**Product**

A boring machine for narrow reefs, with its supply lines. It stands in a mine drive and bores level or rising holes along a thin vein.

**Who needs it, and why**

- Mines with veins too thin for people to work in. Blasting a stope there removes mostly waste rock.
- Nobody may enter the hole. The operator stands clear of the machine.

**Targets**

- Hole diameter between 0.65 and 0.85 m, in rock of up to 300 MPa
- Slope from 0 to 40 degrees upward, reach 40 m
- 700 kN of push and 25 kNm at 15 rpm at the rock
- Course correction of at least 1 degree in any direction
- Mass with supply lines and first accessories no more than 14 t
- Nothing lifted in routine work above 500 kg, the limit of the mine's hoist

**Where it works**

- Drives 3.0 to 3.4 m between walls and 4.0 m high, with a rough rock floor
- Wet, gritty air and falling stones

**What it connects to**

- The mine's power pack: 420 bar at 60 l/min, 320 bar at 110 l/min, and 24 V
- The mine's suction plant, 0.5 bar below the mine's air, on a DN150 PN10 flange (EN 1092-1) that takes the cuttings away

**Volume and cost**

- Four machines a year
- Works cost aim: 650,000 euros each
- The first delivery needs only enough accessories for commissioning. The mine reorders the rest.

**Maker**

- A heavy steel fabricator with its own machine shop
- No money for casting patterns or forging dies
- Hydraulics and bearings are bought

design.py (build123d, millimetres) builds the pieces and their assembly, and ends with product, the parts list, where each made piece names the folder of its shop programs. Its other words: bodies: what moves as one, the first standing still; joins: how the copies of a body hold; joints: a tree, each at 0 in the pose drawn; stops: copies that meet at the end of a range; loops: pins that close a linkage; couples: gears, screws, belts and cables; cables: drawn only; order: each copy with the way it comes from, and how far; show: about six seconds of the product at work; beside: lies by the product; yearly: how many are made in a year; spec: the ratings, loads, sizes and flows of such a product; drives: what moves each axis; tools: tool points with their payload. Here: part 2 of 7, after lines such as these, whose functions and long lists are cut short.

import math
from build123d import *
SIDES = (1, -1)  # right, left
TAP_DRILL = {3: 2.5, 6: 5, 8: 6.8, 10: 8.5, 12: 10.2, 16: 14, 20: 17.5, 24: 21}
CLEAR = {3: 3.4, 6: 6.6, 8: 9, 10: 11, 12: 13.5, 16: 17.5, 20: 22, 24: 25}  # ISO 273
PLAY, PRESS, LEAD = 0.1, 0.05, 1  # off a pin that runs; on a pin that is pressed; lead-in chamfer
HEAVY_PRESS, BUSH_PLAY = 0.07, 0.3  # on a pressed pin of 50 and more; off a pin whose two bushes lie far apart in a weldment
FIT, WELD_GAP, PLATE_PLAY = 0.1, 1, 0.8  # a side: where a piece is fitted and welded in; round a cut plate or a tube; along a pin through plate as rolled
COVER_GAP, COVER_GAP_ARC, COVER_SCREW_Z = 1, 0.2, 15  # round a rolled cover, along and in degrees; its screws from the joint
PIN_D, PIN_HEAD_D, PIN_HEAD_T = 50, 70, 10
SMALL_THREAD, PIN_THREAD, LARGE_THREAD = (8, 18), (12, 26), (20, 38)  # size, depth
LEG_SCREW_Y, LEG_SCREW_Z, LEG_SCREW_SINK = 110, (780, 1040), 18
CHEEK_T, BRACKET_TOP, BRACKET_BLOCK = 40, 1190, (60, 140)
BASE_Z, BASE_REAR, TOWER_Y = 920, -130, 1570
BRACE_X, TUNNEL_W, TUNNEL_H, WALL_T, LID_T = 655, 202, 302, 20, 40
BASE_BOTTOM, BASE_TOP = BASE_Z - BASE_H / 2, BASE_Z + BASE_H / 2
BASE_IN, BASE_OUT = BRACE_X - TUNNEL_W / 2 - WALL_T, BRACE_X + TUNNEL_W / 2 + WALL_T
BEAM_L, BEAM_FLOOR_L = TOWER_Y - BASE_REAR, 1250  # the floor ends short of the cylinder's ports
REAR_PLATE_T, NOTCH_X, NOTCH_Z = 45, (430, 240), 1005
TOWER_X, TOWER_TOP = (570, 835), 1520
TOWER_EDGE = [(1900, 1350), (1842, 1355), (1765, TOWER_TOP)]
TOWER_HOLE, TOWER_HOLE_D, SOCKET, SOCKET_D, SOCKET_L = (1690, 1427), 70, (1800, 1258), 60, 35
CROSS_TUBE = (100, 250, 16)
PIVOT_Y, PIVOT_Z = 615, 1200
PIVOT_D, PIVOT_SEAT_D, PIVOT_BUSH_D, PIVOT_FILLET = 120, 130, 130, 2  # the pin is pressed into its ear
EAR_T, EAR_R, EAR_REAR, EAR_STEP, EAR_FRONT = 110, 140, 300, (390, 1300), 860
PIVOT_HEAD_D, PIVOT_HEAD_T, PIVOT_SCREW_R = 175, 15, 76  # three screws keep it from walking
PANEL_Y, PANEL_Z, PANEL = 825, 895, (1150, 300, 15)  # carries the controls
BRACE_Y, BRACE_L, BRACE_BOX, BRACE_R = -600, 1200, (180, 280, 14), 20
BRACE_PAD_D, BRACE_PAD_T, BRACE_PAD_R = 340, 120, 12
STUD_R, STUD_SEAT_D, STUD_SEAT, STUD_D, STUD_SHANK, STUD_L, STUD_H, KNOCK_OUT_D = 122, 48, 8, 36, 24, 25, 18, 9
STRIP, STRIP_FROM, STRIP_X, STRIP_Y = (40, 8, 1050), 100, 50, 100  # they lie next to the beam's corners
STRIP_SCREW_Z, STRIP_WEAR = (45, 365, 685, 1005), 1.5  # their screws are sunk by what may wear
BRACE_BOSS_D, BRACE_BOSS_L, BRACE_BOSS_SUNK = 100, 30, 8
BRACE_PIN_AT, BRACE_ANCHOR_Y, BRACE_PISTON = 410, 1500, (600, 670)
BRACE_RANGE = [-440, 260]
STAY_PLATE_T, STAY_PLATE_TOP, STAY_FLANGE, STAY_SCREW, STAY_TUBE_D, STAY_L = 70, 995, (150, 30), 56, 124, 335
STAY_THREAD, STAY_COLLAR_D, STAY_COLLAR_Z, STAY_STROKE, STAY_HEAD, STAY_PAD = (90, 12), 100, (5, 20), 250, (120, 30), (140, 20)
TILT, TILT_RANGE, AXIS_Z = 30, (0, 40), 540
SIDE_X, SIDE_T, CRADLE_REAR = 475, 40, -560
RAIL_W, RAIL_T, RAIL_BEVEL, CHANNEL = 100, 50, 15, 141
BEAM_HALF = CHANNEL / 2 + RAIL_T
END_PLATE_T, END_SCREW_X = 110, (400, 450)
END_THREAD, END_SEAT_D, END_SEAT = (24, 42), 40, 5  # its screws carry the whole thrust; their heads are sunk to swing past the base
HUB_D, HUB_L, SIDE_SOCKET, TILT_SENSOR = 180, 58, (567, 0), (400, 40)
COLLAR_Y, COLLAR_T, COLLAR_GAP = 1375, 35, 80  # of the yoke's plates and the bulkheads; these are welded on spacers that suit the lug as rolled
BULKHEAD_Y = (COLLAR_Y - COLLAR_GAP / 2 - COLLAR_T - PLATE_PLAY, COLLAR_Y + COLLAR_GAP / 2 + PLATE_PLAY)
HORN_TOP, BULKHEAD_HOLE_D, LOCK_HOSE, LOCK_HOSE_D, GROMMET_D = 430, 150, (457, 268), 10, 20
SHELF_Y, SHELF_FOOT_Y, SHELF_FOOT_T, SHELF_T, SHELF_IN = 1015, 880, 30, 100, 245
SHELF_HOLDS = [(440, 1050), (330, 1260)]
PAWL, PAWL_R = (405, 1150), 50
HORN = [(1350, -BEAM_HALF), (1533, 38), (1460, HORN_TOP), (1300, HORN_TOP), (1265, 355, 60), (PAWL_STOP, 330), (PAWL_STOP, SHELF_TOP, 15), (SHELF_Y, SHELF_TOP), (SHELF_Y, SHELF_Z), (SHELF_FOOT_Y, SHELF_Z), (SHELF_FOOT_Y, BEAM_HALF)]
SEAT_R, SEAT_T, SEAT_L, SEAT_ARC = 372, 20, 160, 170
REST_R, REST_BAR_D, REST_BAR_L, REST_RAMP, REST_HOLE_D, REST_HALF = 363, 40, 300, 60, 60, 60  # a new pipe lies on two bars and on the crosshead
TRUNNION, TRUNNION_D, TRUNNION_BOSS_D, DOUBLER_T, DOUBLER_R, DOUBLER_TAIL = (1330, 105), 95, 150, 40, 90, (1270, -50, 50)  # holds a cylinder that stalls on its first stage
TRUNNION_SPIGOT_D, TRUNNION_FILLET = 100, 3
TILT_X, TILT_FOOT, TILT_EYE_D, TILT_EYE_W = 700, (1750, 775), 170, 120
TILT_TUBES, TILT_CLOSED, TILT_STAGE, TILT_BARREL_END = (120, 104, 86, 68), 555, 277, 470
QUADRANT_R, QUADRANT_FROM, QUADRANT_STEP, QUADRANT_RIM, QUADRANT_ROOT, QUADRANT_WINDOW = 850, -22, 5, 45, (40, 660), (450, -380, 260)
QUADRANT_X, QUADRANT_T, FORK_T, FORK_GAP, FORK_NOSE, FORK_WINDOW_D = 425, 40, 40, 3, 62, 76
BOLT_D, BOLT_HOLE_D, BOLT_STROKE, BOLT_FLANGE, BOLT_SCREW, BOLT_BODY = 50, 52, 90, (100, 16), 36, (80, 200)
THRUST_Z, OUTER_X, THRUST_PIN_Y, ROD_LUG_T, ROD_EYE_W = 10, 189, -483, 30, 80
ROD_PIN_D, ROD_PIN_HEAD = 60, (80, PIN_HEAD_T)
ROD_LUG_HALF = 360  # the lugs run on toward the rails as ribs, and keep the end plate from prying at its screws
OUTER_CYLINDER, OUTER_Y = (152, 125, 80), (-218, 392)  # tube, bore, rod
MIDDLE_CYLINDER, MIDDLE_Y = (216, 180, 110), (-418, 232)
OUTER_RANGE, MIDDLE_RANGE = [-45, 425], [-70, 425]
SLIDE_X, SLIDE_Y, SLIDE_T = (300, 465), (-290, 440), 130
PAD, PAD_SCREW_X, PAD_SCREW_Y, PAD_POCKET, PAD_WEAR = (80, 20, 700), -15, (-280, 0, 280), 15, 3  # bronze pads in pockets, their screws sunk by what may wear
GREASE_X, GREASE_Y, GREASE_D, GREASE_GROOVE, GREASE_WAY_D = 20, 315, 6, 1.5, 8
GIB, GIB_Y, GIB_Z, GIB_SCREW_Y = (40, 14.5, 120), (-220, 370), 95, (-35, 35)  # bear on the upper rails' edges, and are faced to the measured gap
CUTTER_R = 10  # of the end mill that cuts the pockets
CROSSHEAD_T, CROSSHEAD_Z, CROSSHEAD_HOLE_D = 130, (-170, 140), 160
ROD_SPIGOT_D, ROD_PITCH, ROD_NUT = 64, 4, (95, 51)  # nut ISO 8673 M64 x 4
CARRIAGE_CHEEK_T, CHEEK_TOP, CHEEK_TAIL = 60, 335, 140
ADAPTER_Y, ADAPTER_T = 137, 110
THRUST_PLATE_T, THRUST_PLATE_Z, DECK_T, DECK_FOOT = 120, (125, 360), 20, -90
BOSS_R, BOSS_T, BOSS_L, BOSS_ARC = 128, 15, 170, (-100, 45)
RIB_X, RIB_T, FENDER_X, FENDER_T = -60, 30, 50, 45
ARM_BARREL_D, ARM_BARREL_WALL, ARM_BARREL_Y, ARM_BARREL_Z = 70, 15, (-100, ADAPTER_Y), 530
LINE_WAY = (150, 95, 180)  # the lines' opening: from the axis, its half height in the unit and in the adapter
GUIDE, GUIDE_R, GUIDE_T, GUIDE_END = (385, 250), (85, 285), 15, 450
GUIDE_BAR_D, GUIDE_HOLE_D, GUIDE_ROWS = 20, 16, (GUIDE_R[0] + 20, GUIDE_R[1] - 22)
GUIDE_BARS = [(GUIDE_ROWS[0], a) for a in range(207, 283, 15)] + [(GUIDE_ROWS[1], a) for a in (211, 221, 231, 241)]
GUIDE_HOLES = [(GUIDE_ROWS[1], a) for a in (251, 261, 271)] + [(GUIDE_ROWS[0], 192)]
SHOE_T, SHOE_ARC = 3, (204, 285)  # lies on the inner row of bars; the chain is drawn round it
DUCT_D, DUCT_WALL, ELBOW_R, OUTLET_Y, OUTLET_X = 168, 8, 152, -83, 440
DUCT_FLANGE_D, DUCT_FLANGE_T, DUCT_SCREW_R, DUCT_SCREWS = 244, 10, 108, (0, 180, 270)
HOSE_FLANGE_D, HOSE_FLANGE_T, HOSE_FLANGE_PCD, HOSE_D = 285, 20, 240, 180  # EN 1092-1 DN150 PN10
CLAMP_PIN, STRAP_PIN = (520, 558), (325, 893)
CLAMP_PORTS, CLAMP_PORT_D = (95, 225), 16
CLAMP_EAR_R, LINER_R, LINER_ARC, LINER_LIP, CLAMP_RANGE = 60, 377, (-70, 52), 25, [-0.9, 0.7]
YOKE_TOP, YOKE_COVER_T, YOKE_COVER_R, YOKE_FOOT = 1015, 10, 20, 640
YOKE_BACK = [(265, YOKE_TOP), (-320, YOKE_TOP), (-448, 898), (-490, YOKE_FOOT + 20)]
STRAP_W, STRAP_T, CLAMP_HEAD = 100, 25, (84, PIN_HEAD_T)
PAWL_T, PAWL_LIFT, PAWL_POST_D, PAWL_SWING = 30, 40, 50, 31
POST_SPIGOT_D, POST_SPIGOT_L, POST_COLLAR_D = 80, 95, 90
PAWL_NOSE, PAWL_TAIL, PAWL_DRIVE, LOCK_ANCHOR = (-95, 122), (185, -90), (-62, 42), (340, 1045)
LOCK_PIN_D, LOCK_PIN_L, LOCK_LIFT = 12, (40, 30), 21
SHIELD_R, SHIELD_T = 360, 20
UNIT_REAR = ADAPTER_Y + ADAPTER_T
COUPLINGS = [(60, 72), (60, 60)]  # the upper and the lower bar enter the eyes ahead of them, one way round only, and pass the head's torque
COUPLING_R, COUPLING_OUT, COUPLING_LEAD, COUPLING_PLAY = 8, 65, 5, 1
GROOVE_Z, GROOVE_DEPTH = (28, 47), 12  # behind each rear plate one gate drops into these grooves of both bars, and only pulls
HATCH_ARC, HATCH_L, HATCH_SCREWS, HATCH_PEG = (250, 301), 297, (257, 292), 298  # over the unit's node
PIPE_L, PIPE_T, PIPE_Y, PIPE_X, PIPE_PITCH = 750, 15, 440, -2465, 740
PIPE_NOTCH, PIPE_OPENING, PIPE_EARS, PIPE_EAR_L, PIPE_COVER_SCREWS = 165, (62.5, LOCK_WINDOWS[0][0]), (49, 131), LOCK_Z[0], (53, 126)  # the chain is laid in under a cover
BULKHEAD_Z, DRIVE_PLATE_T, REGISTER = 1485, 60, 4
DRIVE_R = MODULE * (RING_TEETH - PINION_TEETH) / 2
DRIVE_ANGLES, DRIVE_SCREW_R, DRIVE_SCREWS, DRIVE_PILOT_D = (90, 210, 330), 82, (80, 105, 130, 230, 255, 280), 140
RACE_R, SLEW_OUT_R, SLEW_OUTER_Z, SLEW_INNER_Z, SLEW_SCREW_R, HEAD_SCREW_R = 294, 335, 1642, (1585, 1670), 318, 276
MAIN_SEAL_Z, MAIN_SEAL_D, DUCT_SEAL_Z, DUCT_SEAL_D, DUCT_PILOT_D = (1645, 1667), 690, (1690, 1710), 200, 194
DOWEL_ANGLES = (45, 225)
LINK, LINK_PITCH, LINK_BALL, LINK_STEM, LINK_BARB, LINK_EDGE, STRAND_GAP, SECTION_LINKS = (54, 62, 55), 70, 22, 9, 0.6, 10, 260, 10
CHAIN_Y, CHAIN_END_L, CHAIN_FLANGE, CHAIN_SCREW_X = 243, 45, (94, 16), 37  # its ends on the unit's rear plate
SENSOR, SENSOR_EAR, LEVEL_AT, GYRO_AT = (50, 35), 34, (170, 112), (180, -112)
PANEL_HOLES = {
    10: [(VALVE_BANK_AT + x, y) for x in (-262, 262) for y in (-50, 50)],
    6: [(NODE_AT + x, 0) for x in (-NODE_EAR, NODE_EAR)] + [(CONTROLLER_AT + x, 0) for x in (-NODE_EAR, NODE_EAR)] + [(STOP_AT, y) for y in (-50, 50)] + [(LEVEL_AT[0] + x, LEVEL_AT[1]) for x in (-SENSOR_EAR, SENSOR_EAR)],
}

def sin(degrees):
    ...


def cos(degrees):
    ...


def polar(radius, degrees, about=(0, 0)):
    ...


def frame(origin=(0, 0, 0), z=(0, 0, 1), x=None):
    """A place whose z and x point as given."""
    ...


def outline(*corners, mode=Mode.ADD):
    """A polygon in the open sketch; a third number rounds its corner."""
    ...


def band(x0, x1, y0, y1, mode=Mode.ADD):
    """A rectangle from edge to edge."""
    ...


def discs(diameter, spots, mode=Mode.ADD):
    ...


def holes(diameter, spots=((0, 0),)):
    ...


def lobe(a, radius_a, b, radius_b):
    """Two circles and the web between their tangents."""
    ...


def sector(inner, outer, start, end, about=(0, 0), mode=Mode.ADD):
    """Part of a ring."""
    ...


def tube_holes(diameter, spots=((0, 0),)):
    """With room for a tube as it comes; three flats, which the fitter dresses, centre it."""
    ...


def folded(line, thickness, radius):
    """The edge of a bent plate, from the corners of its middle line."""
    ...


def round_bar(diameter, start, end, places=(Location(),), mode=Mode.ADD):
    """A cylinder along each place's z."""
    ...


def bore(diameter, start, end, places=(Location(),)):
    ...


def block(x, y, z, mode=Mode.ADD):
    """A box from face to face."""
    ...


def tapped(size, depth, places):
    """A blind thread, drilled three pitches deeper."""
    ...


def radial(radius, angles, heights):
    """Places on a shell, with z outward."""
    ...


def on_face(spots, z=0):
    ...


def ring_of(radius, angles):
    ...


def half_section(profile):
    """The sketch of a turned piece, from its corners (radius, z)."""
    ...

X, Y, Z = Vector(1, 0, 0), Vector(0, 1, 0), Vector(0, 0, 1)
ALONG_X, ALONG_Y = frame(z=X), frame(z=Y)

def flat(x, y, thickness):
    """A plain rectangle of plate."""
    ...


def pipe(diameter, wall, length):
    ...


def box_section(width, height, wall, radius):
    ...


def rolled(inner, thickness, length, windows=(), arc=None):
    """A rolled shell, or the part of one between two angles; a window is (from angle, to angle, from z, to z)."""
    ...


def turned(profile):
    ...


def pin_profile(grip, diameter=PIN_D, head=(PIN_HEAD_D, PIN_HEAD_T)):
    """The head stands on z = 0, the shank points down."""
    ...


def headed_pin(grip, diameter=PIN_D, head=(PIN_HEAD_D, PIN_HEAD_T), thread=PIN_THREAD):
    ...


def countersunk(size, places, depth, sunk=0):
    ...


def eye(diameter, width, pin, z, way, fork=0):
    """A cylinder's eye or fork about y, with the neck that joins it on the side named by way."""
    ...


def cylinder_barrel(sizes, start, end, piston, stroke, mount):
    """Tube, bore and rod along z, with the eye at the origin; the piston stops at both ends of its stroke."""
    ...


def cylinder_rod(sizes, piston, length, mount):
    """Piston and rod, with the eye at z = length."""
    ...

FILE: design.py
def make_bracket_block():
    return flat((CHEEK_T / 2 - LEG_SCREW_Y, LEG_SCREW_Y - CHEEK_T / 2), (BRACKET_TOP - BRACKET_BLOCK[1], BRACKET_TOP), BRACKET_BLOCK[0])


# ---------------------------------------------------------------- base

PIVOT_SCREWS = ring_of(PIVOT_SCREW_R, (90, 210, 330))
PIVOT_GRIP = BASE_IN + EAR_T - SIDE_X - 2
PIVOT_NOSE_R, PIVOT_SEAT_R, PIVOT_STEP = (PIVOT_D - BUSH_PLAY) / 2, (PIVOT_SEAT_D + HEAVY_PRESS) / 2, PIVOT_FILLET - EAR_T
PIVOT_PIN = [(0, -PIVOT_GRIP), (PIVOT_NOSE_R - LEAD, -PIVOT_GRIP), (PIVOT_NOSE_R, LEAD - PIVOT_GRIP), (PIVOT_NOSE_R, PIVOT_STEP, PIVOT_FILLET), (PIVOT_SEAT_R - LEAD, PIVOT_STEP), (PIVOT_SEAT_R, PIVOT_STEP + 3), (PIVOT_SEAT_R, 0)]
PIVOT_PIN += pin_profile(PIVOT_GRIP, PIVOT_SEAT_D, (PIVOT_HEAD_D, PIVOT_HEAD_T))[4:]
SOCKET_PROFILE = [(12, 0), (SOCKET_D / 2 - FIT, 0), (SOCKET_D / 2 - FIT, SOCKET_L - 3), (SOCKET_D / 2 - 3, SOCKET_L), (12, SOCKET_L)]
BOLT_AT = polar(QUADRANT_R, QUADRANT_FROM, (PIVOT_Y, PIVOT_Z))
BOLT_SCREWS = [(x * BOLT_SCREW, y * BOLT_SCREW) for x in SIDES for y in SIDES]
FORK_X = (QUADRANT_X - FORK_GAP - FORK_T, QUADRANT_X + QUADRANT_T + FORK_GAP)
BOLT_PISTON = (20 + BOLT_STROKE - BOLT_BODY[1], 40 + BOLT_STROKE - BOLT_BODY[1])


def make_beam_wall():
    with BuildPart() as wall:
        with BuildSketch():
            band(BASE_REAR, TOWER_Y, BASE_BOTTOM, BASE_TOP)
            holes(PIN_D, [(BRACE_ANCHOR_Y, BASE_Z)])
        extrude(amount=WALL_T)
    return wall.part


def make_beam_lid():
    return flat((-TUNNEL_W / 2, TUNNEL_W / 2), (0, BEAM_L), LID_T)


def make_beam_floor():
    return flat((-TUNNEL_W / 2, TUNNEL_W / 2), (0, BEAM_FLOOR_L), LID_T)


def make_base_rear_plate():
    with BuildPart() as plate:
        with BuildSketch():
            half = [(BASE_IN, BASE_BOTTOM), (BASE_IN, BASE_TOP), (NOTCH_X[0], BASE_TOP), (NOTCH_X[1], NOTCH_Z)]
            outline(*half, *((-x, z) for x, z in half[::-1]))
        extrude(amount=REAR_PLATE_T)
    return plate.part


def make_tower_wall():
    with BuildPart() as wall:
        with BuildSketch():
            outline((BASE_IN, BASE_BOTTOM), (TOWER_X[1], BASE_BOTTOM), (TOWER_X[1], TOWER_TOP), (TOWER_X[0], TOWER_TOP), (TOWER_X[0], BASE_TOP), (BASE_IN, BASE_TOP))
        extrude(amount=WALL_T)
    return wall.part


def make_tower_outer_side():
    with BuildPart() as side:
        with BuildSketch():
            outline((TOWER_Y + WALL_T, BASE_BOTTOM), (TOWER_EDGE[0][0], BASE_BOTTOM), *TOWER_EDGE, (TOWER_Y + WALL_T, TOWER_TOP))
            holes(PIN_D, [TILT_FOOT])
            holes(TOWER_HOLE_D, [TOWER_HOLE])
            holes(SOCKET_D, [SOCKET])
        extrude(amount=WALL_T)
    return side.part


def make_tower_inner_side():
    with BuildPart() as side:  # cut back where the trunnion and the pawl come down
        with BuildSketch():
            foot = [(TOWER_Y + WALL_T, BASE_BOTTOM), (TOWER_EDGE[0][0], BASE_BOTTOM), (TOWER_EDGE[0][0], STAY_PLATE_TOP), (TOWER_EDGE[1][0] - 10, BASE_TOP)]
            outline(*foot, (TOWER_EDGE[1][0] - 20, TOWER_EDGE[1][1]), (TOWER_EDGE[2][0], TOWER_TOP - 40), (TOWER_Y + WALL_T, TOWER_TOP - 40))
            holes(PIN_D, [TILT_FOOT])
            holes(TOWER_HOLE_D, [TOWER_HOLE])
        extrude(amount=WALL_T)
    return side.part


def make_tower_socket():
    return turned(SOCKET_PROFILE)  # a bored boss


def make_cross_tube():
    with BuildPart() as tube:
        extrude(box_section(*CROSS_TUBE, 2 * CROSS_TUBE[2]), amount=2 * TOWER_X[0])
    return tube.part


def make_fork_cheek():
    """Two of them stand on the cross tube, and hold the tilt bolt in double shear."""
    with BuildPart() as cheek:
        with BuildSketch():
            (y, z), root, top = BOLT_AT, TOWER_Y + WALL_T, BASE_BOTTOM + CROSS_TUBE[1]
            outline((root, BASE_BOTTOM), (root, top), (y + FORK_NOSE, top), (y - FORK_NOSE, z + FORK_NOSE, 20), (y - FORK_NOSE, z - FORK_NOSE, 20), (BRACE_ANCHOR_Y, BASE_BOTTOM))
            holes(BOLT_D, [BOLT_AT])
            holes(12, [(y + a, z + b) for a, b in BOLT_SCREWS])
            holes(FORK_WINDOW_D, [(BRACE_ANCHOR_Y, BASE_Z)])  # for the anchor pin's cap
        extrude(amount=FORK_T)
    return cheek.part


def make_bolt_housing():
    with BuildPart() as housing:
        with BuildSketch():
            RectangleRounded(BOLT_FLANGE[0], BOLT_FLANGE[0], 10)
            holes(CLEAR[12], BOLT_SCREWS)
        extrude(amount=-BOLT_FLANGE[1])
        round_bar(BOLT_BODY[0], -BOLT_BODY[1], 0)
        bore(BOLT_D + 8 + PLAY, BOLT_PISTON[0] - BOLT_STROKE, BOLT_PISTON[1])
        bore(BOLT_D, BOLT_PISTON[1], 0)
    return housing.part


def make_tilt_bolt():
    r, tip = (BOLT_D - PLAY) / 2, FORK_X[1] + FORK_T - FORK_X[0]
    return turned([(0, BOLT_PISTON[0]), (BOLT_D / 2 + 4, BOLT_PISTON[0]), (BOLT_D / 2 + 4, BOLT_PISTON[1]), (r, BOLT_PISTON[1]), (r, tip - 6), (r - 3, tip), (0, tip)])


def make_pivot_ear():
    with BuildPart() as ear:
        with BuildSketch():
            pivot = (PIVOT_Y, PIVOT_Z)
            discs(2 * EAR_R, [pivot])
            outline((EAR_REAR, BASE_TOP), (EAR_FRONT, BASE_TOP), polar(EAR_R, 35, pivot), polar(EAR_R, 90, pivot), (EAR_STEP[0] + 60, PIVOT_Z + EAR_R, 60), EAR_STEP, (EAR_REAR, EAR_STEP[1]))
            band(EAR_REAR, EAR_FRONT, BASE_BOTTOM, BASE_TOP, Mode.SUBTRACT)
            holes(PIVOT_SEAT_D, [pivot])
        extrude(amount=EAR_T)
        tapped(8, 19, [frame((PIVOT_Y + y, PIVOT_Z + z, (1 + way) * EAR_T / 2), way * Z) for y, z in PIVOT_SCREWS for way in SIDES])  # in both faces, to serve either side
    return ear.part


def make_pivot_pin():
    with BuildPart() as pin:
        revolve(half_section(PIVOT_PIN), Axis.Z)
        countersunk(8, on_face(PIVOT_SCREWS, PIVOT_HEAD_T), PIVOT_HEAD_T)
    return pin.part


def make_control_panel():
    with BuildPart() as panel:
        with BuildSketch():
            RectangleRounded(*PANEL[:2], 15)
            for size, spots in PANEL_HOLES.items():
                holes(size, spots)
        extrude(amount=PANEL[2])
    return panel.part


# ---------------------------------------------------------------- braces and stays

STAY_SCREWS, STAY_NUT_Z = [(x * STAY_SCREW, y * STAY_SCREW) for x in SIDES for y in SIDES], STAY_COLLAR_Z[1] + STAY_STROKE
STUDS = [(0, 0), *ring_of(STUD_R, range(30, 390, 60))]
STUD_PROFILE = [(0, -STUD_L), (STUD_SHANK / 2 - LEAD, -STUD_L), ((STUD_SHANK + PRESS) / 2, 2 - STUD_L), ((STUD_SHANK + PRESS) / 2, 0), (STUD_D / 2, 0), (STUD_D / 2, STUD_H, STUD_H - 4), (0, STUD_H)]
BRACE_PIN_L = BRACE_BOX[0] - 2 * BRACE_BOSS_SUNK
BRACE_PIN = [(0, 0), (PIN_D / 2 - LEAD, 0), ((PIN_D + HEAVY_PRESS) / 2, 3), ((PIN_D + HEAVY_PRESS) / 2, BRACE_PIN_L - 3), (PIN_D / 2 - LEAD, BRACE_PIN_L), (0, BRACE_PIN_L)]
BRACE_BOSS = [(0, 0), (BRACE_BOSS_D / 2 - FIT - LEAD, 0), (BRACE_BOSS_D / 2 - FIT, LEAD), (BRACE_BOSS_D / 2 - FIT, BRACE_BOSS_L), (0, BRACE_BOSS_L)]
BRACE_FACES = [(0, STRIP_X, BRACE_BOX[1]), (90, STRIP_Y, BRACE_BOX[0]), (180, STRIP_X, BRACE_BOX[1]), (270, STRIP_Y, BRACE_BOX[0])]
STRIPS = [[Rot(0, 0, turn) * Pos(side * offset, size / 2, -STRIP_FROM - STRIP[2]) for side in SIDES] for turn, offset, size in BRACE_FACES]
STRIP_SCREWS = [frame((0, STRIP[1], z), Y) for z in STRIP_SCREW_Z]
BRACE_CYLINDER, BRACE_REACH = (145, 125, 80), BRACE_ANCHOR_Y - BRACE_Y - BRACE_PIN_AT
ANCHOR_GRIP, TILT_PIN_GRIP = BASE_OUT - BASE_IN + PLATE_PLAY, TOWER_X[1] - TOWER_X[0] + PLATE_PLAY


def make_brace_beam():
    with BuildPart() as beam:
        extrude(box_section(*BRACE_BOX, BRACE_R), amount=-BRACE_L)
        bore(BRACE_BOSS_D, -BRACE_BOX[0], BRACE_BOX[0], [Pos(0, 0, -BRACE_PIN_AT) * ALONG_X])
        bore(8, -STRIP[1] - BRACE_BOX[2], 0, [strip * screw for pair in STRIPS for strip in pair for screw in STRIP_SCREWS])
    return beam.part


def make_brace_boss():
    with BuildPart() as boss:
        revolve(half_section(BRACE_BOSS), Axis.Z)
        bore(PIN_D, 0, BRACE_BOSS_L)
    return boss.part


def make_brace_pad():
    with BuildPart() as pad:
        round_bar(BRACE_PAD_D, 0, BRACE_PAD_T)
        fillet(pad.edges().sort_by(Axis.Z)[-1], BRACE_PAD_R)
        seats = on_face(STUDS, BRACE_PAD_T)
        bore(STUD_SEAT_D, -STUD_SEAT, 0, seats)
        bore(STUD_SHANK, -STUD_SEAT - STUD_L - 3, 0, seats)
        bore(KNOCK_OUT_D, -BRACE_PAD_T, 0, seats)  # worn studs are driven out through these
    return pad.part


def make_brace_stud():
    return turned(STUD_PROFILE)


def make_brace_strip():
    with BuildPart() as strip:
        block((-STRIP[0] / 2, STRIP[0] / 2), (0, STRIP[1]), (0, STRIP[2]))
        countersunk(8, STRIP_SCREWS, STRIP[1], STRIP_WEAR)
    return strip.part


def make_brace_pin():
    return turned(BRACE_PIN)


def make_anchor_pin():
    return headed_pin(ANCHOR_GRIP)


def make_brace_barrel():
    return cylinder_barrel(BRACE_CYLINDER, 55, 1080, BRACE_PISTON, BRACE_RANGE, (100, TUNNEL_W - 2, PIN_D))


def make_brace_rod():
    """Its tip bears on the pad; the pin in its cross sleeve only draws the beam back."""
    with BuildPart() as ram:
        half, cross = BRACE_PIN_L / 2 - BRACE_BOSS_L - 1, [Pos(0, 0, BRACE_REACH) * ALONG_Y]
        round_bar(BRACE_CYLINDER[1] - PLAY, *BRACE_PISTON)
        round_bar(BRACE_CYLINDER[2], BRACE_PISTON[0], BRACE_REACH + BRACE_PIN_AT)
        round_bar(100, -half, half, cross)
        bore(PIN_D + 1, -half, half, cross)
    return ram.part


def make_stay_plate():
    with BuildPart() as plate:
        block(TOWER_X, (BASE_BOTTOM, STAY_PLATE_TOP), (0, STAY_PLATE_T))
        tapped(12, 24, [frame((BRACE_X + x, BASE_Z + z, (1 + way) * STAY_PLATE_T / 2), way * Z) for x, z in STAY_SCREWS for way in SIDES])  # in both faces, to serve either side
    return plate.part


def make_stay_housing():
    with BuildPart() as housing:
        with BuildSketch():
            RectangleRounded(STAY_FLANGE[0], STAY_FLANGE[0], 15)
            holes(CLEAR[12], STAY_SCREWS)
        extrude(amount=STAY_FLANGE[1])
        round_bar(STAY_TUBE_D, 0, STAY_L)
        bore(STAY_COLLAR_D + 2, 0, STAY_NUT_Z)
        bore(STAY_THREAD[0], STAY_NUT_Z, STAY_L)
    return housing.part


def make_stay_spindle():
    """Is turned by a hand bar, and locks itself; its collar keeps it in the nut."""
    with BuildPart() as spindle:
        neck = STAY_L + STAY_HEAD[1]
        round_bar(STAY_COLLAR_D, *STAY_COLLAR_Z)
        round_bar(STAY_THREAD[0], STAY_COLLAR_Z[1], STAY_L)
        round_bar(STAY_HEAD[0], STAY_L, neck)
        round_bar(STAY_PAD[0], neck, neck + STAY_PAD[1])
        chamfer(spindle.edges().sort_by(Axis.Z)[-1], 4)
        bore(20, -30, 0, radial(STAY_HEAD[0] / 2, range(0, 360, 90), [STAY_L + STAY_HEAD[1] / 2]))
    return spindle.part


# ---------------------------------------------------------------- cradle

RAIL_L = BULKHEAD_Y[0] - CRADLE_REAR
END_SCREWS = [(side * x, up * (BEAM_HALF - RAIL_T / 2)) for side in SIDES for x in END_SCREW_X for up in SIDES]
HUB_PROFILE = [(PIVOT_BUSH_D / 2 + LEAD, 0), (HUB_D / 2 - FIT, 0), (HUB_D / 2 - FIT, HUB_L - 2), (HUB_D / 2 - 2, HUB_L), (PIVOT_BUSH_D / 2 + LEAD, HUB_L), (PIVOT_BUSH_D / 2, HUB_L - LEAD), (PIVOT_BUSH_D / 2, LEAD)]
TRUNNION_BOSS_L = TILT_X - TILT_EYE_W / 2 - 1 - SIDE_X - SIDE_T - DOUBLER_T
TRUNNION_L = TRUNNION_BOSS_L + TILT_EYE_W + 2
TRUNNION_PROFILE = [(0, 2 - DOUBLER_T), (TRUNNION_SPIGOT_D / 2 - LEAD, 2 - DOUBLER_T), (TRUNNION_SPIGOT_D / 2, 3 - DOUBLER_T), (TRUNNION_SPIGOT_D / 2, 0), (TRUNNION_BOSS_D / 2, 0), (TRUNNION_BOSS_D / 2, TRUNNION_BOSS_L - 3), (TRUNNION_BOSS_D / 2 - 3, TRUNNION_BOSS_L)]
TRUNNION_PROFILE += [((TRUNNION_D - PLAY) / 2, TRUNNION_BOSS_L, TRUNNION_FILLET), ((TRUNNION_D - PLAY) / 2, TRUNNION_L - LEAD), (TRUNNION_D / 2 - 1.5, TRUNNION_L), (0, TRUNNION_L)]
ROD_PIN_GRIP = ROD_EYE_W + 2 + 2 * ROD_LUG_T + PLATE_PLAY
QUADRANT_HOLES = ring_of(QUADRANT_R, [QUADRANT_FROM - tilt for tilt in range(TILT_RANGE[0], TILT_RANGE[1] + 1, QUADRANT_STEP)])
REST_BAR_X = SHELF_IN - REST_BAR_D / 2
REST_BAR_Z = AXIS_Z - math.sqrt((REST_R + REST_BAR_D / 2) ** 2 - REST_BAR_X**2)


def make_cradle_side():
    with BuildPart() as side:
        with BuildSketch():
            outline((CRADLE_REAR, BEAM_HALF), (CRADLE_REAR, -BEAM_HALF), *HORN)
            holes(HUB_D)
            holes(SOCKET_D, [SIDE_SOCKET])
        extrude(amount=SIDE_T)
        tapped(6, 13, [frame((TILT_SENSOR[0] + s * SENSOR_EAR, TILT_SENSOR[1], 0), -Z) for s in SIDES])  # on the left side they carry the inclinometer
    return side.part


def make_rail():
    """Its root is bevelled from both faces, and welded right through to the side plate."""
    with BuildPart() as rail:
        block((-RAIL_W / 2, RAIL_W / 2), (0, RAIL_L), (0, RAIL_T))
        chamfer(rail.edges().filter_by(Axis.Y).group_by(Axis.X)[-1], RAIL_BEVEL)
        tapped(*END_THREAD, [frame((x - SIDE_X + RAIL_W / 2, 0, RAIL_T / 2), (0, -1, 0)) for x in END_SCREW_X])
    return rail.part


def make_quadrant():
    """A hole for every five degrees of tilt; the legs set what lies between."""
    with BuildPart() as quadrant:
        with BuildSketch():
            first, last = QUADRANT_HOLES[0], QUADRANT_HOLES[-1]
            outline(*((y, -BEAM_HALF) for y in QUADRANT_ROOT), polar(QUADRANT_RIM, 44, first), *QUADRANT_HOLES, polar(QUADRANT_RIM, 206, last))
            sector(QUADRANT_R - QUADRANT_RIM, QUADRANT_R + QUADRANT_RIM, QUADRANT_FROM - TILT_RANGE[1], QUADRANT_FROM)
            discs(2 * QUADRANT_RIM, [first, last])
            holes(BOLT_HOLE_D, QUADRANT_HOLES)
            holes(QUADRANT_WINDOW[2], [QUADRANT_WINDOW[:2]])
        extrude(amount=QUADRANT_T)
    return quadrant.part


def make_rest_bar():
    """Its rear end is a ramp, which faces +x."""
    with BuildPart() as bar:
        round_bar(REST_BAR_D, 0, REST_BAR_L)
        split(bisect_by=Plane((-REST_BAR_D / 2, 0, 0), z_dir=(-sin(REST_RAMP), 0, cos(REST_RAMP))))
    return bar.part


def make_pivot_hub():
    return turned(HUB_PROFILE)


def make_end_plate():
    with BuildPart() as plate:
        with BuildSketch():
            band(-SIDE_X - SIDE_T, SIDE_X + SIDE_T, -BEAM_HALF - 10, BEAM_HALF + 4)
            holes(CLEAR[END_THREAD[0]], END_SCREWS)
        extrude(amount=END_PLATE_T)
        bore(END_SEAT_D, -END_SEAT, 0, on_face(END_SCREWS, END_PLATE_T))
    return plate.part


def make_rod_lug():
    with BuildPart() as lug:
        with BuildSketch():
            pins = [(side * OUTER_X, THRUST_PIN_Y) for side in SIDES]
            band(-ROD_LUG_HALF, ROD_LUG_HALF, CRADLE_REAR, THRUST_PIN_Y)
            band(-OUTER_X, OUTER_X, CRADLE_REAR, THRUST_PIN_Y + 10)
            discs(120, pins)
            holes(ROD_PIN_D, pins)
        extrude(amount=ROD_LUG_T)
    return lug.part


def make_rod_pin():
    return headed_pin(ROD_PIN_GRIP, ROD_PIN_D, ROD_PIN_HEAD)


def make_bulkhead():
    with BuildPart() as bulkhead:
        with BuildSketch():
            half = [(SIDE_X, -BEAM_HALF), (SIDE_X, HORN_TOP), (SIDE_X + SIDE_T, HORN_TOP), polar(CLAMP_EAR_R, -30, CLAMP_PIN), polar(CLAMP_EAR_R, 140, CLAMP_PIN), polar(SEAT_R + SEAT_T - 5, SEAT_ARC / 2 - 90, (0, AXIS_Z))]
            outline(*half, *((-x, z) for x, z in half[::-1]))
            pins = [(side * CLAMP_PIN[0], CLAMP_PIN[1]) for side in SIDES]
            discs(2 * CLAMP_EAR_R, pins)
            holes(PIN_D, pins)
            holes(2 * (SEAT_R + SEAT_T), [(0, AXIS_Z)])
            holes(BULKHEAD_HOLE_D, [(0, THRUST_Z)])  # room for the middle rod's nut
            holes(GROMMET_D, [(side * LOCK_HOSE[0], LOCK_HOSE[1]) for side in SIDES])  # for the locks' hoses
        extrude(amount=COLLAR_T)
    return bulkhead.part


def make_hose_grommet():
    bore_r, body_r = LOCK_HOSE_D / 2, GROMMET_D / 2 + 0.6
    return turned([(bore_r, -COLLAR_T), (body_r, -COLLAR_T), (body_r, 0), (body_r + 3, 0), (body_r + 3, 3), (bore_r, 3)])


def make_seat():
    return rolled(SEAT_R, SEAT_T, SEAT_L, arc=(180 - SEAT_ARC / 2, 180 + SEAT_ARC / 2))


def make_doubler():
    with BuildPart() as doubler:
        with BuildSketch():
            lobe(TRUNNION, DOUBLER_R, DOUBLER_TAIL[:2], DOUBLER_TAIL[2])
            holes(TRUNNION_SPIGOT_D + 2 * WELD_GAP, [TRUNNION])
        extrude(amount=DOUBLER_T)
    return doubler.part


def make_trunnion():
    with BuildPart() as trunnion:
        revolve(half_section(TRUNNION_PROFILE), Axis.Z)
        tapped(*LARGE_THREAD, [Pos(0, 0, TRUNNION_L)])
    return trunnion.part


def make_tilt_pin():
    return headed_pin(TILT_PIN_GRIP)


def make_tilt_eye():
    with BuildPart() as head:
        round_bar(TILT_EYE_D, -TILT_EYE_W / 2, TILT_EYE_W / 2, [ALONG_Y])
        chamfer(head.edges().filter_by(GeomType.CIRCLE), 8)
        round_bar(TILT_TUBES[0] - 20, 50, TILT_EYE_D / 2 + 5)
        bore(TRUNNION_D, -TILT_EYE_W, TILT_EYE_W, [ALONG_Y])
        chamfer(head.edges().filter_by(GeomType.CIRCLE).filter_by(lambda edge: abs(edge.radius - TRUNNION_D / 2) < 0.01), TRUNNION_FILLET)
    return head.part


def make_tilt_tube(stage):
    """The barrel (0), the two sleeves and the rod (3), each as it lies when the cylinder is shut."""
    start, end = TILT_EYE_D / 2 + 5 + 10 * bool(stage) + 5 * stage, TILT_BARREL_END + 8 * stage
    with BuildPart() as tube:
        round_bar(TILT_TUBES[stage], start, end + 10 * (stage == 3))
        if stage < 3:
            bore(TILT_TUBES[stage + 1] + PLAY, start + 10 * (stage == 0), end)
        else:
            eye(90, TOWER_X[1] - TOWER_X[0] - 2 * WALL_T - 7, PIN_D, TILT_CLOSED, -1)
        if stage == 0:
            bore(18, TILT_TUBES[0] / 2 - 2, TILT_TUBES[0], [frame((0, 0, 300), (cos(a), sin(a), 0)) for a in range(0, 360, 45)])  # for a hook spanner
    return tube.part

# ---------------------------------------------------------------- thrust cylinders and carriage

CROSSHEAD_Y = SLIDE_Y[1] - CROSSHEAD_T
PACK = [(-OUTER_X, OUTER_CYLINDER, OUTER_Y), (0, MIDDLE_CYLINDER, MIDDLE_Y), (OUTER_X, OUTER_CYLINDER, OUTER_Y)]
PAD_X, PAD_Y, PAD_Z = SLIDE_X[1] - PAD[0] / 2, sum(SLIDE_Y) / 2, SLIDE_T / 2 - PAD_POCKET
PAD_SCREWS, GIB_SCREWS = [(PAD_SCREW_X, y) for y in PAD_SCREW_Y], [(0, y) for y in GIB_SCREW_Y]
POCKET_X, POCKET_HALF = SLIDE_X[1] - PAD[0] - CUTTER_R, PAD[2] / 2 + FIT
SLIDE_HOLDS = [(SLIDE_X[0] + CARRIAGE_CHEEK_T / 2, PAD_Y + y) for y in PAD_SCREW_Y]
NIPPLE_AT = frame((PAD_X + GREASE_X, SLIDE_Y[0], SLIDE_T / 2), -Y)
DECK = (DECK_FOOT, THRUST_PLATE_Z[0]), (ADAPTER_Y - THRUST_PLATE_T, THRUST_PLATE_Z[1] - 20)
GUIDE_BAR_L = 2 * LINE_WAY[2]
GUIDE_BAR_SPOTS = [polar(r, a, GUIDE) for r, a in GUIDE_BARS]


def make_thrust_barrels():
    with BuildPart() as pack:
        for x, (tube, inside, rod), (rear, front) in PACK:
            at = [Pos(x, 0)]
            round_bar(tube, rear, front, at)
            bore(inside, rear + (55 if x else 35), front - (25 if x else 70), at)
            bore(rod + PLAY, *((rear, rear + 55) if x else (front - 70, front)), at)
        block((-OUTER_X + 70, -100), (-20, 20), (-190, 200))
        block((100, OUTER_X - 70), (-20, 20), (-190, 200))
    return pack.part


def make_thrust_web():
    with BuildPart() as yoke:
        with BuildSketch(Plane.XY.offset(-190)):
            band(-OUTER_X, OUTER_X, -62, -20)
            for x, sizes, _ in PACK:
                holes(sizes[0], [(x, 0)])
        extrude(amount=390)
        block((-OUTER_X, OUTER_X), (-24, -20), (-190, 200), Mode.SUBTRACT)
        with BuildSketch(Plane.XY.offset(170)):
            band(-OUTER_X, OUTER_X, -115, -60)
            for x, sizes, _ in PACK:
                holes(sizes[0], [(x, 0)])
        extrude(amount=30)
    return yoke.part


def make_outer_rod():
    """Its pin is at the origin."""
    with BuildPart() as rod:
        piston = OUTER_Y[1] - THRUST_PIN_Y - 25 + OUTER_RANGE[0]
        round_bar(OUTER_CYLINDER[2], 55, piston)
        round_bar(OUTER_CYLINDER[1] - PLAY, OUTER_Y[0] - THRUST_PIN_Y + 55 + OUTER_RANGE[1], piston)
        eye(110, ROD_EYE_W, ROD_PIN_D, 0, 1)
    return rod.part


def make_middle_rod():
    with BuildPart() as rod:
        piston = MIDDLE_Y[0] + 35 - MIDDLE_RANGE[0]
        round_bar(MIDDLE_CYLINDER[1] - PLAY, piston, MIDDLE_Y[1] - 70 - MIDDLE_RANGE[1])
        round_bar(MIDDLE_CYLINDER[2], piston, CROSSHEAD_Y)
        round_bar(ROD_SPIGOT_D - PLAY, CROSSHEAD_Y, SLIDE_Y[1] + ROD_NUT[1] + 2 * ROD_PITCH)
    return rod.part


def make_slide_beam():
    with BuildPart() as beam:
        block(SLIDE_X, SLIDE_Y, (0, SLIDE_T))
        for z in (0, SLIDE_T - PAD_POCKET):
            with BuildSketch(Plane.XY.offset(z)):
                outline((POCKET_X, PAD_Y - POCKET_HALF, CUTTER_R), (SLIDE_X[1], PAD_Y - POCKET_HALF), (SLIDE_X[1], PAD_Y + POCKET_HALF), (POCKET_X, PAD_Y + POCKET_HALF, CUTTER_R))
            extrude(amount=PAD_POCKET, mode=Mode.SUBTRACT)
        tapped(10, 22, [frame((PAD_X + x, PAD_Y + y, SLIDE_T / 2 + way * PAD_Z), way * Z) for x, y in PAD_SCREWS for way in SIDES])
        bore(GREASE_WAY_D, 0, SLIDE_T, [Pos(PAD_X + GREASE_X, PAD_Y - GREASE_Y)])
        bore(CLEAR[8], 0, SLIDE_T, on_face(SLIDE_HOLDS))  # hold it down while the pockets are milled
        bore(TAP_DRILL[6], SLIDE_Y[0] - PAD_Y + GREASE_Y, 0, [NIPPLE_AT])
        bore(6, -8, 0, [NIPPLE_AT])
    return beam.part


def make_slide_pad():
    with BuildPart() as pad:
        block((-PAD[0] / 2, PAD[0] / 2), (-PAD[2] / 2, PAD[2] / 2), (0, PAD[1]))
        countersunk(10, on_face(PAD_SCREWS, PAD[1]), PAD[1], PAD_WEAR)
        with BuildSketch(Plane.XY.offset(PAD[1])):
            with Locations((GREASE_X, 0)):
                SlotCenterToCenter(2 * GREASE_Y, GREASE_D + 2, rotation=90)
        extrude(amount=-GREASE_GROOVE, mode=Mode.SUBTRACT)
        bore(GREASE_D, 0, PAD[1], on_face([(GREASE_X, side * GREASE_Y) for side in SIDES]))
    return pad.part


def make_gib():
    with BuildPart() as gib:
        block((-GIB[0] / 2, GIB[0] / 2), (-GIB[2] / 2, GIB[2] / 2), (0, GIB[1]))
        countersunk(10, on_face(GIB_SCREWS, GIB[1]), GIB[1], PAD_WEAR)
    return gib.part


def make_crosshead():
    with BuildPart() as head:
        with BuildSketch():
            outline((-SLIDE_X[0], CROSSHEAD_Z[0], 40), (SLIDE_X[0], CROSSHEAD_Z[0], 40), (SLIDE_X[0], CROSSHEAD_Z[1]), (-SLIDE_X[0], CROSSHEAD_Z[1]))
            outline((-REST_HALF - 20, CROSSHEAD_Z[1]), (REST_HALF + 20, CROSSHEAD_Z[1]), (REST_HALF, AXIS_Z - REST_R), (-REST_HALF, AXIS_Z - REST_R))
            holes(ROD_SPIGOT_D, [(0, THRUST_Z)])
            holes(CROSSHEAD_HOLE_D, [(side * OUTER_X, THRUST_Z) for side in SIDES])
        extrude(amount=CROSSHEAD_T)
    return head.part


def make_carriage_cheek():
    with BuildPart() as cheek:
        with BuildSketch():
            outline((SLIDE_Y[0], SLIDE_T / 2), (SLIDE_Y[1], SLIDE_T / 2), (SLIDE_Y[1], CHEEK_TAIL), (ADAPTER_Y, CHEEK_TAIL), (ADAPTER_Y, CHEEK_TOP), (SLIDE_Y[0] + 105, CHEEK_TOP), (SLIDE_Y[0], 160))
        extrude(amount=CARRIAGE_CHEEK_T)
        tapped(10, 21, [frame((at + y, GIB_Z, (1 + way) * CARRIAGE_CHEEK_T / 2), way * Z) for at in GIB_Y for y in GIB_SCREW_Y for way in SIDES])  # in both faces, to serve either side
    return cheek.part


def make_thrust_plate():
    with BuildPart() as plate:
        with BuildSketch():
            band(-SLIDE_X[0], SLIDE_X[0], *THRUST_PLATE_Z)
            holes(REST_HOLE_D, [(side * REST_BAR_X, REST_BAR_Z) for side in SIDES])  # the rest bars pass through these
        extrude(amount=THRUST_PLATE_T)
    return plate.part


def make_deck():
    return flat((-SLIDE_X[0], SLIDE_X[0]), (0, math.floor(math.dist(*DECK))), DECK_T)


def coupling_bar(size):
    """One chamfer leads it into the eye; the other is filled by its weld, which is made in a jig."""
    with BuildPart() as bar:
        with BuildSketch():
            RectangleRounded(*size, COUPLING_R)
        extrude(amount=COUPLING_OUT)
        chamfer(bar.faces().filter_by(Plane.XY).edges(), COUPLING_LEAD)
        for side in SIDES:
            block((-size[0], size[0]), (side * (size[1] / 2 - GROOVE_DEPTH), side * size[1]), GROOVE_Z, Mode.SUBTRACT)
    return bar.part


def make_coupling_bar():
    return coupling_bar(COUPLINGS[0])


def make_narrow_coupling_bar():
    return coupling_bar(COUPLINGS[1])


def make_adapter():
    with BuildPart() as adapter:
        with BuildSketch():
            Circle(SHIELD_R)
            band(-LINE_WAY[2], SHIELD_R, LINE_WAY[0], SHIELD_R + 10, Mode.SUBTRACT)
            holes(DUCT_D + 2 * WELD_GAP)
        extrude(amount=ADAPTER_T)
        tapped(8, 18, [frame((*spot, 0), (0, 0, -1)) for spot in ring_of(DUCT_SCREW_R, DUCT_SCREWS)])
    return adapter.part


def make_outlet_boss():
    """A hood over the elbow, open toward the hose."""
    return rolled(BOSS_R, BOSS_T, BOSS_L, arc=BOSS_ARC)


def make_adapter_rib():
    with BuildPart() as rib:
        with BuildSketch():
            foot = AXIS_Z + math.sqrt((BOSS_R + BOSS_T) ** 2 - (RIB_X + RIB_T) ** 2)
            outline((ADAPTER_Y, foot), (ADAPTER_Y, AXIS_Z + 352), (75, AXIS_Z + 352), (ADAPTER_Y - BOSS_L - 15, 755), (ADAPTER_Y - BOSS_L, foot))
        extrude(amount=RIB_T)
    return rib.part


def make_fender():
    """Keeps falling rock off the chain guide."""
    with BuildPart() as fender:
        with BuildSketch():
            foot = AXIS_Z + math.sqrt((BOSS_R + BOSS_T) ** 2 - FENDER_X**2)
            outline((ADAPTER_Y, foot), (ADAPTER_Y, AXIS_Z + 345), (-5, AXIS_Z + 335), (15, 770), (ADAPTER_Y - BOSS_L, foot))
        extrude(amount=FENDER_T)
    return fender.part


def make_adapter_arm():
    with BuildPart() as arm:
        with BuildSketch():
            top = ARM_BARREL_Z - ARM_BARREL_D / 2
            outline((ARM_BARREL_Y[0] - 30, CHEEK_TOP), (ADAPTER_Y, CHEEK_TOP), (ADAPTER_Y, top), (ARM_BARREL_Y[0], top))
        extrude(amount=CARRIAGE_CHEEK_T)
    return arm.part


def make_arm_barrel():
    return pipe(ARM_BARREL_D, ARM_BARREL_WALL, ARM_BARREL_Y[1] - ARM_BARREL_Y[0])


def make_guide_plate():
    with BuildPart() as plate:
        with BuildSketch():
            sector(*GUIDE_R, 182, 270, GUIDE)
            band(GUIDE[0], GUIDE_END, GUIDE[1] - GUIDE_R[1], GUIDE[1] - GUIDE_R[0])
            band(0, LINE_WAY[0], ADAPTER_Y, UNIT_REAR, Mode.SUBTRACT)
            holes(GUIDE_BAR_D + 2 * FIT, GUIDE_BAR_SPOTS)
            holes(GUIDE_HOLE_D, [polar(r, a, GUIDE) for r, a in GUIDE_HOLES])
        extrude(amount=GUIDE_T)
    return plate.part


def make_guide_bar():
    return pipe(GUIDE_BAR_D, 0, GUIDE_BAR_L)


def make_guide_shoe():
    return rolled(GUIDE_ROWS[0] + GUIDE_BAR_D / 2, SHOE_T, GUIDE_BAR_L - 2 * GUIDE_T, arc=SHOE_ARC)


def make_duct_flange():
    with BuildPart() as flange:
        with BuildSketch():
            Circle(DUCT_FLANGE_D / 2)
            tube_holes(DUCT_D)
            holes(CLEAR[8], ring_of(DUCT_SCREW_R, DUCT_SCREWS))
        extrude(amount=DUCT_FLANGE_T)
    return flange.part


def make_outlet_leg():
    return pipe(DUCT_D, DUCT_WALL, UNIT_REAR - OUTLET_Y - ELBOW_R)


def make_outlet_stub():
    return pipe(DUCT_D, DUCT_WALL, OUTLET_X + HOSE_FLANGE_T - ELBOW_R)


def make_elbow():
    """EN 10253 weld elbow, short radius, about the origin."""
    with BuildPart() as elbow:
        with BuildSketch(Plane.XZ):
            discs(DUCT_D, [(ELBOW_R, 0)])
            holes(DUCT_D - 2 * DUCT_WALL, [(ELBOW_R, 0)])
        revolve(axis=Axis.Z, revolution_arc=90)
    return elbow.part


def make_hose_flange():
    with BuildPart() as flange:
        with BuildSketch():
            Circle(HOSE_FLANGE_D / 2)
            tube_holes(DUCT_D)
            holes(CLEAR[20], ring_of(HOSE_FLANGE_PCD / 2, [22.5 + a for a in range(0, 360, 45)]))
        extrude(amount=HOSE_FLANGE_T)
    return flange.part


# ---------------------------------------------------------------- clamp and string locks

HINGE_PIN = (-CLAMP_PIN[0], CLAMP_PIN[1])
CLAMP_REACH = math.dist(CLAMP_PIN, STRAP_PIN)
COLLAR_W = COLLAR_GAP + 2 * COLLAR_T
HINGE_GRIP = COLLAR_W + 3 * PLATE_PLAY
CLAMP_GRIP = COLLAR_W + STRAP_T + 4 * PLATE_PLAY
CLAMP_CYLINDER, CLAMP_PISTON, CLAMP_STROKE = (78, 63, 36), (130, 170), [-30, 15]
LOCK_CYLINDER, LOCK_PISTON, LOCK_STROKE = (34, 25, 16), (60, 72), [-40, 1]
LOCK_REACH = math.dist(LOCK_ANCHOR, (PAWL[0] + PAWL_DRIVE[0], PAWL[1] + PAWL_DRIVE[1]))
POST_SEAT_R, POST_TOP = (POST_SPIGOT_D + HEAVY_PRESS) / 2, PAWL_LIFT + PAWL_T + 2 * PLATE_PLAY
PAWL_POST = [(0, -POST_SPIGOT_L), (POST_SPIGOT_D / 2 - LEAD, -POST_SPIGOT_L), (POST_SEAT_R, 3 - POST_SPIGOT_L), (POST_SEAT_R, 0), (POST_COLLAR_D / 2, 0), (POST_COLLAR_D / 2, PAWL_LIFT), ((PAWL_POST_D - PLAY) / 2, PAWL_LIFT), ((PAWL_POST_D - PLAY) / 2, POST_TOP - LEAD), (PAWL_POST_D / 2 - 1.5, POST_TOP), (0, POST_TOP)]


def yoke_back(outward):
    """The yoke's back, moved outward by so much."""
    points = [complex(*p) for p in YOKE_BACK]
    ways = [(b - a) / abs(b - a) for a, b in zip(points, points[1:])]
    moved = [p - 1j * outward * (u + v) / (1 + (v / u).real) for p, u, v in zip(points, ways[:1] + ways, ways + ways[-1:])]
    return [(p.real, p.imag) for p in moved]


def make_yoke_plate():
    with BuildPart() as plate:
        with BuildSketch():
            top, first, second, foot = YOKE_BACK
            outline((STRAP_PIN[0] + 25, YOKE_TOP, 70), (*first, YOKE_COVER_R), (*second, YOKE_COVER_R), foot, (foot[0], YOKE_FOOT), (-300, YOKE_FOOT), (250, 790), (STRAP_PIN[0] + 10, 790), (STRAP_PIN[0] + 85, STRAP_PIN[1] + 10, 70))
            holes(2 * (LINER_R + SEAT_T), [(0, AXIS_Z)])
            holes(PIN_D, [STRAP_PIN])
        extrude(amount=COLLAR_T)
    return plate.part


def make_yoke_cover():
    with BuildPart() as cover:
        with BuildSketch(Plane.XZ):
            folded(yoke_back(YOKE_COVER_T / 2), YOKE_COVER_T, YOKE_COVER_R)
        extrude(amount=COLLAR_W / 2, both=True)
    return cover.part


def make_yoke_liner():
    return rolled(LINER_R, SEAT_T, COLLAR_W + LINER_LIP, arc=LINER_ARC)


def make_yoke_lug():
    with BuildPart() as lug:
        with BuildSketch():
            discs(2 * CLAMP_EAR_R, [HINGE_PIN])
            outline(polar(CLAMP_EAR_R, 150, HINGE_PIN), polar(CLAMP_EAR_R, -30, HINGE_PIN), (-400, YOKE_FOOT), (-385, 800), (-455, 800), (YOKE_BACK[3][0] + 4, YOKE_FOOT + 10))
            holes(PIN_D, [HINGE_PIN])
        extrude(amount=COLLAR_GAP)
    return lug.part


def make_strap():
    """Its slot limits how far the yoke can open."""
    with BuildPart() as strap:
        with BuildSketch():
            near, far = (CLAMP_REACH + end for end in CLAMP_STROKE)
            with Locations((far / 2, 0)):
                SlotCenterToCenter(far, STRAP_W)
            holes(PIN_D)
            with Locations(((near + far) / 2, 0)):
                SlotCenterToCenter(far - near, PIN_D + 0.6, mode=Mode.SUBTRACT)
        extrude(amount=STRAP_T)
    return strap.part


def make_clamp_pin():
    return headed_pin(CLAMP_GRIP, head=CLAMP_HEAD)


def make_hinge_pin():
    return headed_pin(HINGE_GRIP)


def make_clamp_barrel():
    tube = cylinder_barrel(CLAMP_CYLINDER, 55, 265, CLAMP_PISTON, CLAMP_STROKE, (90, COLLAR_GAP - 2, PIN_D))
    with BuildPart() as barrel:
        add(tube)
        bore(CLAMP_PORT_D, -4, 0, radial(CLAMP_CYLINDER[0] / 2, [0], CLAMP_PORTS))  # plugged ports, to bleed it
    return barrel.part


def make_clamp_rod():
    return cylinder_rod(CLAMP_CYLINDER, CLAMP_PISTON, CLAMP_REACH, (90, COLLAR_GAP - 2, PIN_D))


def make_shelf_foot():
    return flat((-RAIL_W / 2, RAIL_W / 2), (SHELF_FOOT_Y, BULKHEAD_Y[0]), SHELF_FOOT_T)


def make_shelf():
    with BuildPart() as shelf:
        with BuildSketch():
            outline((SIDE_X, SHELF_Y), (SIDE_X, BULKHEAD_Y[0]), (SHELF_IN + 50, BULKHEAD_Y[0]), (SHELF_IN, BULKHEAD_Y[0] - 40), (SHELF_IN, SHELF_Y + 55), (SHELF_IN + 65, SHELF_Y))
            holes(POST_SPIGOT_D, [PAWL])
            holes(CLEAR[8], SHELF_HOLDS)  # hold it down while the post's seat is bored
        extrude(amount=SHELF_T)
        tapped(10, 20, [frame((*LOCK_ANCHOR, (1 + way) * SHELF_T / 2), (0, 0, way)) for way in SIDES])  # in both faces, to serve either side
    return shelf.part


def make_pawl_post():
    with BuildPart() as post:
        revolve(half_section(PAWL_POST), Axis.Z)
        tapped(*PIN_THREAD, [Pos(0, 0, POST_TOP)])
    return post.part


def make_pawl():
    with BuildPart() as pawl:
        with BuildSketch():
            lobe((0, 0), PAWL_R, PAWL_TAIL, 32)
            lobe((0, 0), PAWL_R, PAWL_NOSE, 16)
            discs(44, [PAWL_DRIVE])
            holes(PAWL_POST_D)
            holes(30, [PAWL_TAIL])  # takes a hand bar
            holes(10, [PAWL_DRIVE])
        extrude(amount=PAWL_T)
    return pawl.part


def make_lock_barrel():
    return cylinder_barrel(LOCK_CYLINDER, 16, 82, LOCK_PISTON, LOCK_STROKE, (26, 37, LOCK_PIN_D))


def make_lock_rod():
    return cylinder_rod(LOCK_CYLINDER, LOCK_PISTON, LOCK_REACH, (24, 21, LOCK_PIN_D))


# ---------------------------------------------------------------- shields, steering and pipes

DRIVE_SEAT_T = DRIVE_PLATE_T - REGISTER
DRIVE_FACE = BULKHEAD_Z + DRIVE_SEAT_T
DRIVES = [Rot(0, 0, a) * Pos(DRIVE_R, 0) for a in DRIVE_ANGLES]
DRIVE_HOLES = ring_of(DRIVE_SCREW_R, DRIVE_SCREWS)
NOSE_HOLDS = ring_of((MAIN_SEAL_D / 2 + SHIELD_R) / 2, range(45, 405, 90))
NOSE_SCREWS, HEAD_DOWELS = ring_of(DUCT_SCREW_R, range(0, 360, 60)), ring_of(HEAD_SCREW_R, DOWEL_ANGLES)
CHAIN_SCREWS = [(side * STRAND_GAP / 2, CHAIN_Y + way * CHAIN_SCREW_X) for side in SIDES for way in SIDES]
HATCH_SCREW_Z, PIPE_SCREW_Z = ((COVER_SCREW_Z, length - COVER_SCREW_Z) for length in (HATCH_L, PIPE_L))
HATCH = {"length": HATCH_L - 2 * COVER_GAP, "arc": (HATCH_ARC[0] + COVER_GAP_ARC, HATCH_ARC[1] - COVER_GAP_ARC)}
PIPE_COVER = {"length": PIPE_L - 2 * COVER_GAP, "arc": (PIPE_EARS[0] + COVER_GAP_ARC, PIPE_EARS[1] - COVER_GAP_ARC)}
PIPE_COVER["windows"] = [(*side, PIPE_EAR_L - 2 * COVER_GAP, PIPE_L - PIPE_EAR_L) for side in ((PIPE_EARS[0], PIPE_OPENING[0] + COVER_GAP_ARC), (PIPE_OPENING[1] - COVER_GAP_ARC, PIPE_EARS[1]))]
SLEW_SCREWS, HEAD_SCREWS = ring_of(SLEW_SCREW_R, range(15, 375, 30)), ring_of(HEAD_SCREW_R, [22.5 + a for a in range(0, 360, 45)])
